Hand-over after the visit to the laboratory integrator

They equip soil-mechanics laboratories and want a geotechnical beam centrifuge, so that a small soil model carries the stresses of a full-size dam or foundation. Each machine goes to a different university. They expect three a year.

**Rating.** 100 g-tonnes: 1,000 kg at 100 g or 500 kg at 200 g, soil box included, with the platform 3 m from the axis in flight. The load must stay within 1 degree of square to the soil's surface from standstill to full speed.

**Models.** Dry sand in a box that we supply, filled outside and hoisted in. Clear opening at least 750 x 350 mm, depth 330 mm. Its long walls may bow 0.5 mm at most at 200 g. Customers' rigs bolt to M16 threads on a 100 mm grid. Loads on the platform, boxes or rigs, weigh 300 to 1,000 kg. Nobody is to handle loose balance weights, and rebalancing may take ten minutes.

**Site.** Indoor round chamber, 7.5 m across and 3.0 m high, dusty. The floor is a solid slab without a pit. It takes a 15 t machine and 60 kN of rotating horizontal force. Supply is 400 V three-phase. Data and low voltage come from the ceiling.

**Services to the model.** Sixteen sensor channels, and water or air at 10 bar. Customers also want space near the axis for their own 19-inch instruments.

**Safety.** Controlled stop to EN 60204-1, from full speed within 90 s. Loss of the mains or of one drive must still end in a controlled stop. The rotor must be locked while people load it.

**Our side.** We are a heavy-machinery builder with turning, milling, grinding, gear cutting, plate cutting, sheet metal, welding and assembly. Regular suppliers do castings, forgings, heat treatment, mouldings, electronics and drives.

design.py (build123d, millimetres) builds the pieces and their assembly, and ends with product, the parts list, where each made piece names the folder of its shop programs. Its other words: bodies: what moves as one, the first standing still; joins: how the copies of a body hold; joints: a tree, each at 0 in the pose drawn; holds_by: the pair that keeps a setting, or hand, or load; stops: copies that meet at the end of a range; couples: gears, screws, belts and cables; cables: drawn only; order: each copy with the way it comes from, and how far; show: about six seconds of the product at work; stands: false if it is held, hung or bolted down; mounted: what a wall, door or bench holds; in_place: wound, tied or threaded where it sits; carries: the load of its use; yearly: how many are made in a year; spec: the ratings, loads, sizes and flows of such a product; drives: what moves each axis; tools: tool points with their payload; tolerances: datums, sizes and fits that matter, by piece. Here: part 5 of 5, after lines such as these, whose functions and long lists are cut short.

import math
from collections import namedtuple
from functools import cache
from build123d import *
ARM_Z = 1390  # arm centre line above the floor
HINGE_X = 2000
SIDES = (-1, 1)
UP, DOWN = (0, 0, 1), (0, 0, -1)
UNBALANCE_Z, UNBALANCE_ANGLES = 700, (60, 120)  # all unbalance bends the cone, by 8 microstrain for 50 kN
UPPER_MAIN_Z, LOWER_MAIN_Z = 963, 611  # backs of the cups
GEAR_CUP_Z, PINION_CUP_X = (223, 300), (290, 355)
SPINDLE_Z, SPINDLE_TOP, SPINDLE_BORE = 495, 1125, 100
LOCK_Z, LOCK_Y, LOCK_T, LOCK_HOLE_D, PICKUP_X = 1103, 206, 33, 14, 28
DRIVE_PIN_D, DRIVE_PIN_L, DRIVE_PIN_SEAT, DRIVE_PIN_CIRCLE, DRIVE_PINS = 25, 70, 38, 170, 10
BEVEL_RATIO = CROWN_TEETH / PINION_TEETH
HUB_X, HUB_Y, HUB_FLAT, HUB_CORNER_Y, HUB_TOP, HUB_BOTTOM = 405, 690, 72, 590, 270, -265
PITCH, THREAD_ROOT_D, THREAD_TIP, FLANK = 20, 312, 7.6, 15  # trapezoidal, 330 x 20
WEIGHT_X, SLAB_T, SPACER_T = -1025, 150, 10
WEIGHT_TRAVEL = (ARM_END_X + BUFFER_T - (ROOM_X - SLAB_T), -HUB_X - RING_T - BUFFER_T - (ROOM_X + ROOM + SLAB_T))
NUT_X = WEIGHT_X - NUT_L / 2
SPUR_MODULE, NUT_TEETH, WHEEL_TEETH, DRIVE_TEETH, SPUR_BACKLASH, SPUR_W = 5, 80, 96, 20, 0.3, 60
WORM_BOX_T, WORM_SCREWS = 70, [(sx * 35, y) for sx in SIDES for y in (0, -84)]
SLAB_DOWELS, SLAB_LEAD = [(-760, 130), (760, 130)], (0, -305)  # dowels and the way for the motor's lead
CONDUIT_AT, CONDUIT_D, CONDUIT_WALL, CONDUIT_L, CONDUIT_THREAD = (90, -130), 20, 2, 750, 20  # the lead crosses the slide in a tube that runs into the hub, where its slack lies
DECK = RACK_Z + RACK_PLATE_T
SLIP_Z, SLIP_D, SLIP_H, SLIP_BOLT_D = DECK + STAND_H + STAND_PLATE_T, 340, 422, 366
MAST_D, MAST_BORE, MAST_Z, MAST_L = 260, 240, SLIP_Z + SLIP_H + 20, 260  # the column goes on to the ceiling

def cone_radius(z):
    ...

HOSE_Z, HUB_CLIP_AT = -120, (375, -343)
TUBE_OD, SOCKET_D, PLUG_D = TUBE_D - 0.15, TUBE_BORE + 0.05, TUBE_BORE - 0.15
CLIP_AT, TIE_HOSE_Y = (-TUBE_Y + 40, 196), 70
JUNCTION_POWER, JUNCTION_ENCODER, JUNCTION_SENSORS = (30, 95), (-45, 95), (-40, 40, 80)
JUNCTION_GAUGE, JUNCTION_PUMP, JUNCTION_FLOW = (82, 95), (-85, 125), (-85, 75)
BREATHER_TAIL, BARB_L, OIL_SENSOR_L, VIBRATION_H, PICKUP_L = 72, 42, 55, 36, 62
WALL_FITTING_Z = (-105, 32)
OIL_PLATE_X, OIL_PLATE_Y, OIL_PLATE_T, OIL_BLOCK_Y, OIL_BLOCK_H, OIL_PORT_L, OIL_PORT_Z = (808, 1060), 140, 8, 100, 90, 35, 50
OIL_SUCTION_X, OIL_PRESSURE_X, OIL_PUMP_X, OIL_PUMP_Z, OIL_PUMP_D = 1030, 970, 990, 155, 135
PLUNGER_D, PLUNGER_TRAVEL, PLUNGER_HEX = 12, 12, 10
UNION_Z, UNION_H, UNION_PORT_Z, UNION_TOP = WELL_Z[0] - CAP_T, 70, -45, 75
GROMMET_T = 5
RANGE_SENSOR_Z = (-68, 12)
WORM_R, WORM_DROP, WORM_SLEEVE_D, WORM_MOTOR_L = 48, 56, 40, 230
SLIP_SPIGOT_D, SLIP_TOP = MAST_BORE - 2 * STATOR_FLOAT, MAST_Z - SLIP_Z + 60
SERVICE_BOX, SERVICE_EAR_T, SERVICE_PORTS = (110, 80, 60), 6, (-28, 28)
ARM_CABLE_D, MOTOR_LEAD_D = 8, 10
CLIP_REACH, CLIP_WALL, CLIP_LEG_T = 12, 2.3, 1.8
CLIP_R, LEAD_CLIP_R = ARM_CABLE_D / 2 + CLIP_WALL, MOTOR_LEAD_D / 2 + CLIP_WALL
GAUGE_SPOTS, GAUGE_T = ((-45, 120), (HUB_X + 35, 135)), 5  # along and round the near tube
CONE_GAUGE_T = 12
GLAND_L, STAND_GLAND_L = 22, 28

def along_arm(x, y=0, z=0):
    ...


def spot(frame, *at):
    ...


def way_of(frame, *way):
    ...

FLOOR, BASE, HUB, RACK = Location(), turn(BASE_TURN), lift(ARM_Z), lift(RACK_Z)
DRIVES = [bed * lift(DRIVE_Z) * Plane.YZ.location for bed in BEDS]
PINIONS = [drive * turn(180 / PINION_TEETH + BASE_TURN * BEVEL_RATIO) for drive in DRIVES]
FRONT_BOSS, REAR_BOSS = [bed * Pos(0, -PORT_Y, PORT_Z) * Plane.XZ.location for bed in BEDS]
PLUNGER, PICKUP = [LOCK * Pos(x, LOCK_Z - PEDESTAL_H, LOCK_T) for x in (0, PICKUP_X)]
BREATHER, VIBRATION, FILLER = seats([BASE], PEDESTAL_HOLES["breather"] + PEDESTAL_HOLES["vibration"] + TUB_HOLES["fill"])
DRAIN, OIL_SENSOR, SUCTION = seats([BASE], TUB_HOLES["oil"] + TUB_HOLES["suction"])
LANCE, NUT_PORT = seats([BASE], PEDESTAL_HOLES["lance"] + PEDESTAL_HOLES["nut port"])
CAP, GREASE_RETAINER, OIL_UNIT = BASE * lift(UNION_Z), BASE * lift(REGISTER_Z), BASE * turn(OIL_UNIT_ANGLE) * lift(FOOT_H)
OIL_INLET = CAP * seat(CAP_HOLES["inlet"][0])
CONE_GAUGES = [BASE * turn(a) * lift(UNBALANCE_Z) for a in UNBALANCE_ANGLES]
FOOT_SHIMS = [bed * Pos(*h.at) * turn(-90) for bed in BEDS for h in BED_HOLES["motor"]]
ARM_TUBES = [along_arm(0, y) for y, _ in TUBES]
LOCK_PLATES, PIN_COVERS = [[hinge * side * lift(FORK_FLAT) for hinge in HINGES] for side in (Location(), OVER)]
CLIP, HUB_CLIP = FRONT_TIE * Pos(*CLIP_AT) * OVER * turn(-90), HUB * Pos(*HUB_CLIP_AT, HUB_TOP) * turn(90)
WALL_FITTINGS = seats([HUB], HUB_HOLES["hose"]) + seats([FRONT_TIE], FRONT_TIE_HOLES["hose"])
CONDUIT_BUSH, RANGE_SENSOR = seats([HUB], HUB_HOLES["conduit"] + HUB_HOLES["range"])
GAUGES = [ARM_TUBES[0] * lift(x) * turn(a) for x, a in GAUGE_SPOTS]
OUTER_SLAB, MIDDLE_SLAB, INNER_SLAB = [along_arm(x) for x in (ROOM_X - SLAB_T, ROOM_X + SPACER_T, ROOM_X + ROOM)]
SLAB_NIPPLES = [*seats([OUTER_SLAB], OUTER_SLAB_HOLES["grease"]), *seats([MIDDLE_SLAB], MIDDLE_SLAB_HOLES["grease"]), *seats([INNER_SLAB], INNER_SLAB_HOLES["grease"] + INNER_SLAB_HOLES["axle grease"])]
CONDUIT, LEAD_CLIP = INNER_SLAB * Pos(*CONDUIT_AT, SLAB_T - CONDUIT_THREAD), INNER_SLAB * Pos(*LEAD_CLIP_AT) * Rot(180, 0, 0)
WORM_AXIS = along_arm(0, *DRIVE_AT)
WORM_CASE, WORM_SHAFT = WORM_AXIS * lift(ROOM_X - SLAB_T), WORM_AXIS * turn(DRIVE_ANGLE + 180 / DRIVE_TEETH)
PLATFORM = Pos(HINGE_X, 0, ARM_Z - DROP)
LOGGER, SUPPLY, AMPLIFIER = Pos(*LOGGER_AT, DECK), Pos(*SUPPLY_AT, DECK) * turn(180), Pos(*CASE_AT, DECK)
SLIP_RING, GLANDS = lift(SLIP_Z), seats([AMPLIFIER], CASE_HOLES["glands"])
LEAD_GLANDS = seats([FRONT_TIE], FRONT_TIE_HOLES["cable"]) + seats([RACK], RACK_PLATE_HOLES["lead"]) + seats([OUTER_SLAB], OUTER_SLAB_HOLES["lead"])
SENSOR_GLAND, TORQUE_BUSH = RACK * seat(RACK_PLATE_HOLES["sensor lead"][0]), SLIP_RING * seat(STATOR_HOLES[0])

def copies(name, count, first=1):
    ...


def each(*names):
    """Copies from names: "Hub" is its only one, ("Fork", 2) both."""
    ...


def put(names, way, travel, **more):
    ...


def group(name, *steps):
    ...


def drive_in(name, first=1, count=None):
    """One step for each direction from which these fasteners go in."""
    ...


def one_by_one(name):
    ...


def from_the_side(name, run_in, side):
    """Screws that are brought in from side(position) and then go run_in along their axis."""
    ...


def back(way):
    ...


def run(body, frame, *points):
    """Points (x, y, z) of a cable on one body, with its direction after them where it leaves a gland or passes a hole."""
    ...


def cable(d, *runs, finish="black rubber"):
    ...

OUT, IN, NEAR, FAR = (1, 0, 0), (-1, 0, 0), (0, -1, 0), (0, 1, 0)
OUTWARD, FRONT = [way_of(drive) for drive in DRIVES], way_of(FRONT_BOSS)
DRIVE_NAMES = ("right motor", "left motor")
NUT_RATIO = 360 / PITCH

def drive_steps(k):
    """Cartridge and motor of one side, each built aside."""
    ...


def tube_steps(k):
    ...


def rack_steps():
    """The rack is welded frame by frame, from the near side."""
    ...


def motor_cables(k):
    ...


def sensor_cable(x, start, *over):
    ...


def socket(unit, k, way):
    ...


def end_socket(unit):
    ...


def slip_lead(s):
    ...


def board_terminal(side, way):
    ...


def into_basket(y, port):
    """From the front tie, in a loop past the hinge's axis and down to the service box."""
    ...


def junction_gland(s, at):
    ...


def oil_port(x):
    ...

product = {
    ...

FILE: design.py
    "joints": [
        {"name": "rotation", "type": "hinge", "on": "base", "moves": "arm", "at": [0, 0, UPPER_MAIN_Z], "axis": list(UP)},
        {"name": "swing", "type": "hinge", "on": "arm", "moves": "basket", "at": [HINGE_X, 0, ARM_Z], "axis": list(NEAR), "range": [0, 90], "holds_by": "load"},  # no stops: weight and speed set the angle
        {"name": "balance", "type": "slide", "on": "arm", "moves": "counterweight", "at": [WEIGHT_X, 0, ARM_Z], "axis": list(OUT), "range": list(WEIGHT_TRAVEL)},
        *[{"name": name, "type": "hinge", "on": "base", "moves": name, "at": spot(drive, 0, 0, PINION_CUP_X[1]), "axis": way_of(drive)} for name, drive in zip(DRIVE_NAMES, DRIVES)],
        *[{"name": name, "type": "hinge", "on": "counterweight", "moves": name, "at": spot(axis, 0, 0, WEIGHT_X), "axis": list(OUT)}
          for name, axis in (("near nut", ARM_TUBES[0]), ("far nut", ARM_TUBES[1]), ("link wheel", along_arm(0)), ("worm output", WORM_AXIS))],
        {"name": "parking lock", "type": "slide", "on": "base", "moves": "plunger", "at": spot(PLUNGER, 0, 0, 0), "axis": way_of(PLUNGER), "range": [-PLUNGER_TRAVEL, 0], "holds_by": ["Plunger body-1", "Plunger-1"]},
    ],
    "stops": [
        {"joint": "balance", "at": WEIGHT_TRAVEL[0], "between": ["Outer slab-1", "Buffer-1"]},
        {"joint": "balance", "at": WEIGHT_TRAVEL[1], "between": ["Buffer-3", "Retaining half ring-2"]},
    ],
    "couples": [
        *[{"follows": name, "drive": "rotation", "ratio": -BEVEL_RATIO, "between": [f"Bevel pinion-{n}", "Crown wheel-1"]} for n, name in enumerate(DRIVE_NAMES, 1)],
        # The drive runs the other way, from worm to nuts to slide, and each nut runs over both sleeves of its tube
        {"follows": "near nut", "drive": "balance", "ratio": NUT_RATIO, "between": ["Ring nut-1", "Threaded sleeve-1"]},
        {"follows": "worm output", "drive": "near nut", "ratio": -NUT_TEETH / DRIVE_TEETH, "between": ["Drive pinion-1", "Ring nut-1"]},
        {"follows": "link wheel", "drive": "near nut", "ratio": -NUT_TEETH / WHEEL_TEETH, "between": ["Link wheel-1", "Ring nut-1"]},
        {"follows": "far nut", "drive": "link wheel", "ratio": -WHEEL_TEETH / NUT_TEETH, "between": ["Ring nut-2", "Link wheel-1"]},
    ],
    "drives": [
        # Both motors drive, each with 477 N m through 6 : 1; one is named and the rating is that of the pair
        {"joint": "rotation", "by": ["Motor stator-1", "Motor rotor-1"], "rated": 5600, "peak": 8400, "speed": 257 * 6, "brake": False},
        # It moves at standstill only. There is no brake: the threads and the worm lock themselves, and the force is that at a friction of 0.12
        {"joint": "balance", "by": ["Worm motor case-1", "Worm motor output-1"], "rated": 6500, "peak": 10000, "speed": 1.6, "brake": True},
    ],
    # 1000 kg at 100 g (182 rpm) or 500 kg at 200 g (257 rpm), container included. The counterweight balances 225 to 975 kg at a radius of 2800, which leaves 26 kN at most, about half of the 50 kN
    # at which the drives trip; lighter models take ballast on the platform's grid.
    "tools": [{"on": "Platform-1", "at": spot(PLATFORM, 0, 0, 0), "payload_kg": 1000}],
    "carries": [{"on": ["Platform-1"], "newtons": 9810}],  # at rest; in flight it is 981 kN outward, and 1.2 MN on each hinge
    # Supply rails. The drive cabinet stands outside the chamber. Its stop chain (buttons, door lock, parking lock, overspeed, unbalance, overheating, oil flow) makes a stop of category 1: both drives brake
    #   into resistors, at 8400 N m and in 60 s from 257 rpm, and only then do the contactors open. Either drive can do it alone, and if the mains fail the rotor's own energy keeps them alive. The door stays locked until standstill.
    #   400 V three-phase, 2 x 140 A (210 A peak), from the two drives to the sockets of the connection box, and by 4 x 50 mm2 to each motor; an earth lead runs from each terminal box to its foot.
    #   400 V three-phase, 1.1 A, from a contactor in the cabinet through the connection box, by 4 x 1.5 mm2 to the oil pump. The cooler takes 3.3 kW out of the oil, into 6 l/min of the building's water.
    #   24 V 1 A from the cabinet to the connection box: both encoders with the thermistors, the speed pickup, the parking lock's switch, the vibration sensor, the oil sensor, the flow switch and both unbalance gauges,
    #     each on its own lead to an input of the cabinet. The unbalance is that part of the gauges' signal which comes once a turn.
    #   24 V 30 A from the ceiling through the slip ring to the rotor supply: its driver feeds the counterweight's motor and reads its encoder (17 A, 25 A peak, 2 x 4 mm2 and 4 cores) and the position sensor,
    #     whose limit outputs stop it at the buffers. It also feeds the data logger (2.5 A), which feeds the amplifier board (20 mA) and the model's sensors through the service box. The board drives an arm load gauge at 5 V.
    #   The logger's data go up through the slip ring's signal rings. Water or air at 10 bar goes through the union and the spindle to the service box, in three crimped hoses for 100 bar: flight adds 25 bar to water.
    "cables": [
        *motor_cables(0), *motor_cables(1),
        sensor_cable(JUNCTION_SENSORS[0], run("base", PICKUP, (0, 0, PICKUP_L - LOCK_T, *UP)), (-20, 335, 1030), (25, 520, 720)),
        sensor_cable(JUNCTION_SENSORS[1], run("base", VIBRATION, (22, 0, VIBRATION_H - 11, *OUT)), (-125, 250, 1092), (-100, 340, 990), (-55, 520, 720)),
        sensor_cable(JUNCTION_SENSORS[2], run("base", PLUNGER, (-20, 0, PLUNGER_HEX / 2, *IN)), (55, 275, 1090), (50, 345, 990), (-10, 520, 730)),
        cable(6, run("base", OIL_SENSOR, (0, 0, OIL_SENSOR_L, *UP)), run("base", BASE, (0, 290, 80), (0, 450, 260)), run("base", REAR_BOSS, (0, -60, -20, *UP))),
        cable(18, run("base", BREATHER, (0, 0, -BREATHER_TAIL, *DOWN)), run("base", FILLER, (0, 0, BARB_L, *DOWN))),
        cable(27, run("base", SUCTION, (0, 0, BARB_L, *UP)), run("base", BASE, (-100, 290, 45, *FAR), (-110, 800, 85, *FAR), (-330, 990, 95, *IN)), oil_port(OIL_SUCTION_X)),
        cable(20, run("base", OIL_INLET, (0, 0, BARB_L, *UP)), run("base", BASE, (-215, 250, 120, *FAR), (-175, 790, 130, *FAR), (-330, 925, 125, *IN)), oil_port(OIL_PRESSURE_X)),
        *[cable(d, run("base", OIL_UNIT, (OIL_PUMP_X + x, -OIL_PLATE_Y - 22, OIL_PUMP_Z + 30, *NEAR)), junction_gland(-1, at)) for d, x, at in ((10, 25, JUNCTION_PUMP), (5, -25, JUNCTION_FLOW))],
        *[cable(5, run("base", gauge, (cone_radius(UNBALANCE_Z) + CONE_GAUGE_T, 0, 0, *OUT)), run("base", BASE, (s * 280, 620, 590)), junction_gland(s, JUNCTION_GAUGE)) for gauge, s in zip(CONE_GAUGES, SIDES[::-1])],
        cable(22, run("base", BASE, (60, 780, 11, *NEAR), (70, 420, 11), (0, 90, UNION_Z + UNION_PORT_Z, *NEAR))),
        cable(20, run("arm", FLOOR, (0, 0, UNION_Z + UNION_TOP, *UP), (0, 0, SPINDLE_TOP + 30, *UP)), run("arm", HUB, (130, 0, HOSE_Z, *OUT)), run("arm", WALL_FITTINGS[0], (0, 0, WALL_FITTING_Z[0], *UP))),
        cable(20, run("arm", WALL_FITTINGS[0], (0, 0, WALL_FITTING_Z[1], *UP)), run("arm", WALL_FITTINGS[1], (0, 0, WALL_FITTING_Z[1], *DOWN))),
        cable(20, run("arm", WALL_FITTINGS[1], (0, 0, WALL_FITTING_Z[0], *DOWN)), into_basket(TIE_HOSE_Y, SERVICE_PORTS[1])),
        cable(20, run("base", SLIP_RING, (0, 0, SLIP_TOP + 30, *UP), (0, 0, MAST_Z + MAST_L - SLIP_Z, *UP))),
        cable(8, slip_lead(1), run("arm", FLOOR, (225, -90, DECK + 120)), socket(LOGGER, 3, -1)),
        cable(12, slip_lead(-1), run("arm", FLOOR, (-220, 90, DECK + 130)), socket(SUPPLY, 3, -1)),
        cable(8, socket(SUPPLY, 0, 1), run("arm", FLOOR, (185, 0, DECK + 30, *NEAR)), socket(LOGGER, 2, -1)),
        cable(6, socket(LOGGER, 0, 1), run("arm", FLOOR, (-165, -180, DECK + 45)), run("arm", GLANDS[0], (0, 0, GLAND_L, *DOWN), (0, 0, -6, *DOWN)), board_terminal(-1, 1)),
        cable(6, board_terminal(1, 1), run("arm", GLANDS[1], (0, 0, -6, *UP), (0, 0, GLAND_L, *UP)),
              run("arm", HUB, (-290, 135, 330), (-350, 0, 310), (-390, -480, 300), (-415, -610, 270), (-330, -632, 215), (-190, -620, 222)), run("arm", GAUGES[0], (TUBE_OD / 2 + GAUGE_T, 0, 0, *IN)),
              finish="#5b4a50 plastic"),
        cable(4, run("arm", GAUGES[1], (TUBE_OD / 2 + 2.5, -22, 0, 0, -1, 0)), run("arm", HUB, (HUB_X + 20, -400, 185), (HUB_X + 10, -260, 270), (280, -170, 312), (110, -190, 330)), socket(LOGGER, 1, -1)),
        cable(ARM_CABLE_D, end_socket(LOGGER), run("arm", HUB_CLIP, (-CLIP_REACH, 0, CLIP_R, 0, -1, 0)), run("arm", HUB, (440, -362, 268), (700, -410, 200), (1050, -440, 171), (1330, -450, 180)), run("arm", CLIP, (-CLIP_REACH, 0, CLIP_R, 0, -1, 0)),
              run("arm", HUB, (1370, -150, 90)), run("arm", LEAD_GLANDS[0], (0, 0, STAND_GLAND_L, *DOWN)), run("arm", LEAD_GLANDS[1], (0, 0, STAND_GLAND_L, *UP)), into_basket(0, SERVICE_PORTS[0])),
        cable(5, socket(SUPPLY, 1, 1), run("arm", SENSOR_GLAND, (0, 0, GLAND_L, *DOWN), (0, 0, -60, *DOWN)), run("arm", HUB, (-100, -40, -40)), run("arm", RANGE_SENSOR, (0, 0, RANGE_SENSOR_Z[0], *UP))),
        cable(MOTOR_LEAD_D, socket(SUPPLY, 2, 1), run("arm", LEAD_GLANDS[2], (0, 0, STAND_GLAND_L, *DOWN), (0, 0, -60, *DOWN)), run("arm", HUB, (200, 130, 40, *DOWN)),
              run("counterweight", CONDUIT, (0, 0, CONDUIT_L + GROMMET_T, *DOWN)), run("counterweight", INNER_SLAB, (*CONDUIT_AT, 0, *DOWN)), run("counterweight", LEAD_CLIP, (22, -55, 32), (-CLIP_REACH, 0, LEAD_CLIP_R, 0, 1, 0)),
              run("counterweight", INNER_SLAB, (*SLAB_LEAD, -70, *DOWN)), run("counterweight", OUTER_SLAB, (*SLAB_LEAD, -STAND_GLAND_L, *DOWN), (-130, -290, -70)),
              run("counterweight", WORM_CASE, (WORM_MOTOR_L, -WORM_DROP, -WORM_BOX_T / 2 - 4, *IN))),
    ],
    "order": [
        *drive_steps(0), *drive_steps(1),
        group("gear shaft", "Gear shaft-1", put("Crown wheel-1", DOWN, 270), *drive_in("Crown wheel screw"), put("Crown shim-1", DOWN, 220), put("Gear bearing cone-2", DOWN, 220), *drive_in("Drive pin"), *drive_in("Union pin")),
        group("bottom cap", "Bottom cap-1", put(each("Tail seal", "Cap O-ring"), UP, 30), put("Hose barb-2", way_of(OIL_INLET), 30)),
        group("retainer", "Grease retainer-1", put("Grease seal-1", UP, 30)),
        group("gearbox", "Gear housing-1", put("Gear bearing cup-1", DOWN, 80), put("Gear bearing cup-2", UP, 180), put("@gear shaft", UP, 350), put("Gear bearing cone-1", DOWN, 110), put("Gear shaft nut-1", DOWN, 70),
              *[put(f"@cartridge {k + 1}", OUTWARD[k], 220) for k in (0, 1)], *drive_in("Cartridge screw"),
              *[step for k in (0, 1) for step in (put(f"Pinion key-{k + 1}", way_of(PINIONS[k], *OUT), 20), put(f"Pinion coupling hub-{k + 1}", OUTWARD[k], 80), put(f"Coupling spider-{k + 1}", OUTWARD[k], 50))],
              put("@bottom cap", DOWN, 50), *drive_in("Bottom cap screw"), put(each("Union case", "Union rotor"), DOWN, 100), *drive_in("Union screw"), put(each("Drain plug", "Oil sensor", "Suction barb"), DOWN, 110), put("Hose barb-1", FRONT, 30)),
        group("spindle", "Spindle-1", put("Upper main bearing cone-1", DOWN, 570), put(copies("Drive sleeve", DRIVE_PINS), DOWN, 40)),

        group("lock", "Lock block-1", put(each("Plunger body", "Plunger"), back(FRONT), 50), put("Speed pickup-1", back(FRONT), 50)),
        group("pedestal", "Pedestal-1", put("Upper main bearing cup-1", UP, 130), put("Lower main bearing cup-1", DOWN, 620), put("Labyrinth ring-1", UP, 30), put("@spindle", UP, 600), put("Lower main bearing cone-1", DOWN, 620),
              put("Spindle nut-1", DOWN, 550), put("@retainer", DOWN, 500), *drive_in("Retainer screw, thread lock"), put("@gearbox", DOWN, 530), *drive_in("Gearbox screw"), *drive_in("Gearbox pin"),
              put("Drain plug-2", FRONT, 460), put("Grease lance-1", way_of(LANCE), 480),
              *[put(f"Coupling guard-{k + 1}", OUTWARD[k], 400) for k in (0, 1)], *drive_in("Guard screw, thread lock")),
        {"put": copies("Anchor", 12)},
        put("@pedestal", UP, 120), put(copies("Motor bed", 2), UP, 120), put(copies("Anchor nut", 12), UP, 60),
        *[put(f"@motor {k + 1}", OUTWARD[k], 450) for k in (0, 1)], *from_the_side("Motor flange screw", 150, lambda p: spot(BASE, 0, math.copysign(900, (BASE.inverse() * Pos(p)).position.Y), 800)),
        *[put(f"Foot shim-{k + 1}", way_of(shim, *FAR), 90) for k, shim in enumerate(FOOT_SHIMS)], *drive_in("Motor foot screw"),
        put("Oil unit-1", UP, 60), *drive_in("Oil unit screw"), *[put(f"Unbalance gauge-{k + 1}", way_of(gauge, *OUT), 40) for k, gauge in enumerate(CONE_GAUGES)],
        put(each("Breather", "Vibration sensor", "Grease nipple"), UP, 90), put("Boss cover-1", FRONT, 40), put("Connection box-1", back(FRONT), 40), *drive_in("Boss screw"), put("@lock", UP, 80), *drive_in("Lock block screw"),
        put("Hub-1", UP, 40), *drive_in("Hub bolt"), put("Wall fitting-1", OUT, 120), put("Cable clip-2", UP, 20), *drive_in("Clip screw", 2),
        *tube_steps(0), *tube_steps(1),
        group("arm", "Front tie-1", put("@tube 1", OUT, 3100), put("@tube 2", OUT, 3100), *drive_in("Tie set screw"), put("Cable clip-1", IN, 20), *drive_in("Clip screw", 1, 1),
              put(["Wall fitting-2", "Lead gland-1"], IN, 120), put("Lead gland-2", OUT, 20)),
        put("@arm", OUT, 2000),
        put([f"Retaining half ring-{n}" for n in (1, 3)], FAR, 220), put([f"Retaining half ring-{n}" for n in (2, 4)], NEAR, 220), *one_by_one("Ring screw"), *one_by_one("Ring screw nut"), *drive_in("Ring face screw"),
        put(each("Conduit bush", "Position sensor"), IN, 80),
        *[put(name, way_of(gauge, *OUT), 20) for name, gauge in zip(copies("Arm load gauge", 2), GAUGES)],
        put(["Sleeve pin-2", "Sleeve pin-4"], IN, 40), put(["Threaded sleeve-2", "Threaded sleeve-4"], IN, 1100), put(["Sleeve pin-1", "Sleeve pin-3"], IN, 40), put(["Threaded sleeve-1", "Threaded sleeve-3"], IN, 560),
        group("inner slab", "Inner slab-1", put(each(("Guide bush", 2, 3), ("Drive shaft bush", 1, 2), "Wheel axle"), IN, 120), {"put": copies("Bush bedding", 2, 3), "in_place": "poured"}, put(copies("Buffer", 2, 3), OUT, 30),
              put(copies("Lifting eye", 2, 5), UP, 60), put("Lead conduit-1", OUT, 40), put("Conduit grommet-1", OUT, 30), put("Lead clip-1", IN, 20), *drive_in("Lead clip screw")),
        group("middle slab", "Middle slab-1", put(copies("Slab pin", 2), OUT, 40), put(copies("Slab pin", 2, 3), IN, 40), put("Slab spacer-1", OUT, 50), put("Slab spacer-2", IN, 50), put(copies("Lifting eye", 2, 3), UP, 60)),
        group("outer slab", "Outer slab-1", put(each(("Guide bush", 2), "Drive shaft bush"), OUT, 120), {"put": copies("Bush bedding", 2), "in_place": "poured"}, put(copies("Lifting eye", 2), UP, 60), put("Lead gland-4", IN, 20),
              *drive_in("Worm motor pin")),
        group("link wheel", "Link wheel-1", put("Wheel bush-1", IN, 80)),
        group("drive pinion", "Drive shaft-1", put("Drive key-2", way_of(WORM_SHAFT, *OUT), 15), put("Drive pinion-1", OUT, 210), *drive_in("Pinion set screw")),
        put("@inner slab", IN, 800), put("@middle slab", IN, 680),
        *[put(f"Ring nut-{k + 1}", IN, 620, lead=PITCH, at=spot(ARM_TUBES[k], 0, 0, NUT_X)) for k in (0, 1)],
        put("@link wheel", IN, 150), put("@drive pinion", IN, 220), put("@outer slab", IN, 500), *drive_in("Slab washer"), *drive_in("Slab bolt"), *[put(f"Slab nipple-{k + 1}", way_of(place), 20) for k, place in enumerate(SLAB_NIPPLES)],
        put("Drive key-1", way_of(WORM_SHAFT, *OUT), 15), put(each("Worm motor case", "Worm motor output"), IN, 80), *drive_in("Worm motor screw"),
        group("end tie", "End tie-1", put(copies("Buffer", 2), OUT, 30)), put("@end tie", IN, 40), *drive_in("End tie screw"),
        put("@hanger 1", OUT, 520), put("@hanger 2", OUT, 520), put("Hinge pin-1", NEAR, 300), put("Hinge pin-2", FAR, 300),
        *[put(f"{name}-{k + 1}", way_of(cover), 30) for name, covers in (("Pin cover", PIN_COVERS), ("Pin lock plate", LOCK_PLATES)) for k, cover in enumerate(covers)], *drive_in("Pin lock screw"), *drive_in("Pin cover screw"),
        put("Platform-1", OUT, 900), put(copies("Platform pin", 2), NEAR, 940), put(copies("Pin cap", 2), NEAR, 20), put(copies("Pin cap", 2, 3), FAR, 20), *drive_in("Pin cap screw"),
        put("Bulkhead-1", NEAR, 40), put("Bulkhead-2", FAR, 40), *drive_in("Bulkhead washer"), *drive_in("Bulkhead screw, thread lock"), *drive_in("Bulkhead pin"),
        put("Fairing-1", NEAR, 120), put("Fairing-2", FAR, 120), *drive_in("Fairing top screw"),
        *from_the_side("Fairing screw, thread lock", 130, lambda p: [1100, 0, 0]), *from_the_side("Fairing pin", 130, lambda p: [1100, 0, 0]),
        put("Service box-1", NEAR, 30), *one_by_one("Service box screw"),
        group("container", "Container base-1", put(copies("Container end", 2), UP, 30), put("Container side-1", NEAR, 30), put("Container side-2", FAR, 30), *drive_in("Seam screw"), *drive_in("Container base screw"),
              put("Container rim-1", UP, 30), *drive_in("Rim screw"), put(copies("Container eye", 4), UP, 50)),
        put("@container", OUT, 1000), *drive_in("Container screw"),
        group("amplifier", "Amplifier case-1", put("Amplifier board-1", UP, 40), *drive_in("Board screw"), put("Cable gland-1", NEAR, 20), put("Cable gland-2", FAR, 20), put("Amplifier lid-1", UP, 20), *drive_in("Lid screw")),
        group("rack", "Rack plate-1", *rack_steps(), put(copies("Instrument strip", 2), NEAR, 30), put(copies("Instrument strip", 2, 3), FAR, 30), put(copies("Post plug", 8), UP, 30), put("@amplifier", IN, 120), put(["Lead gland-3", "Cable gland-3"], UP, 20),
              put("Data logger-1", NEAR, 280), put("Rotor supply-1", FAR, 280), *one_by_one("Unit screw, thread lock"),
              put("Slip ring stand-1", UP, 760), *drive_in("Stand foot screw"), *drive_in("Stand pin"), put("Stand gland-1", IN, 15), put("Stand gland-2", OUT, 15),
              put("Stand plate-1", UP, 480), *drive_in("Stand plate screw"), put(each("Slip ring housing", "Slip ring stator"), UP, 470), *drive_in("Slip ring screw")),
        put("@rack", UP, 40), *[step for name in ("Rack screw", "Rack pin") for step in from_the_side(name, 55, lambda p: [math.copysign(400, p.X), 0, 120])],
        put("Ceiling column-1", UP, 110), put("Torque bush-1", FAR, 40), *drive_in("Column screw"),
    ],
    "show": [
        {"move": {"balance": -200}, "seconds": 1.2},
        {"move": {"rotation": 180, "swing": 45}, "seconds": 1.5},
        {"move": {"rotation": 900, "swing": 88}, "seconds": 2.2, "steady": True},
        {"move": {"rotation": 1080, "swing": 0}, "seconds": 1.6},
    ],
    "stands": False,
    "mounted": each(("Anchor", 12), "Pedestal", ("Motor bed", 2), "Ceiling column"),
    # these dowels' holes are reamed through both pieces
    "tolerances": {"together": [["Arm tube", "Fork"], ["Arm tube", "Tube core"], ["Gear housing", "Pedestal"], ["Bulkhead", "Hanger"], ["Bulkhead", "Fairing"], ["Rack plate", "Hub"], ["Rack plate", "Slip ring stand"]]},
    "spec": {"grams": 13500000, "volts": 400, "watts": 150000},
}
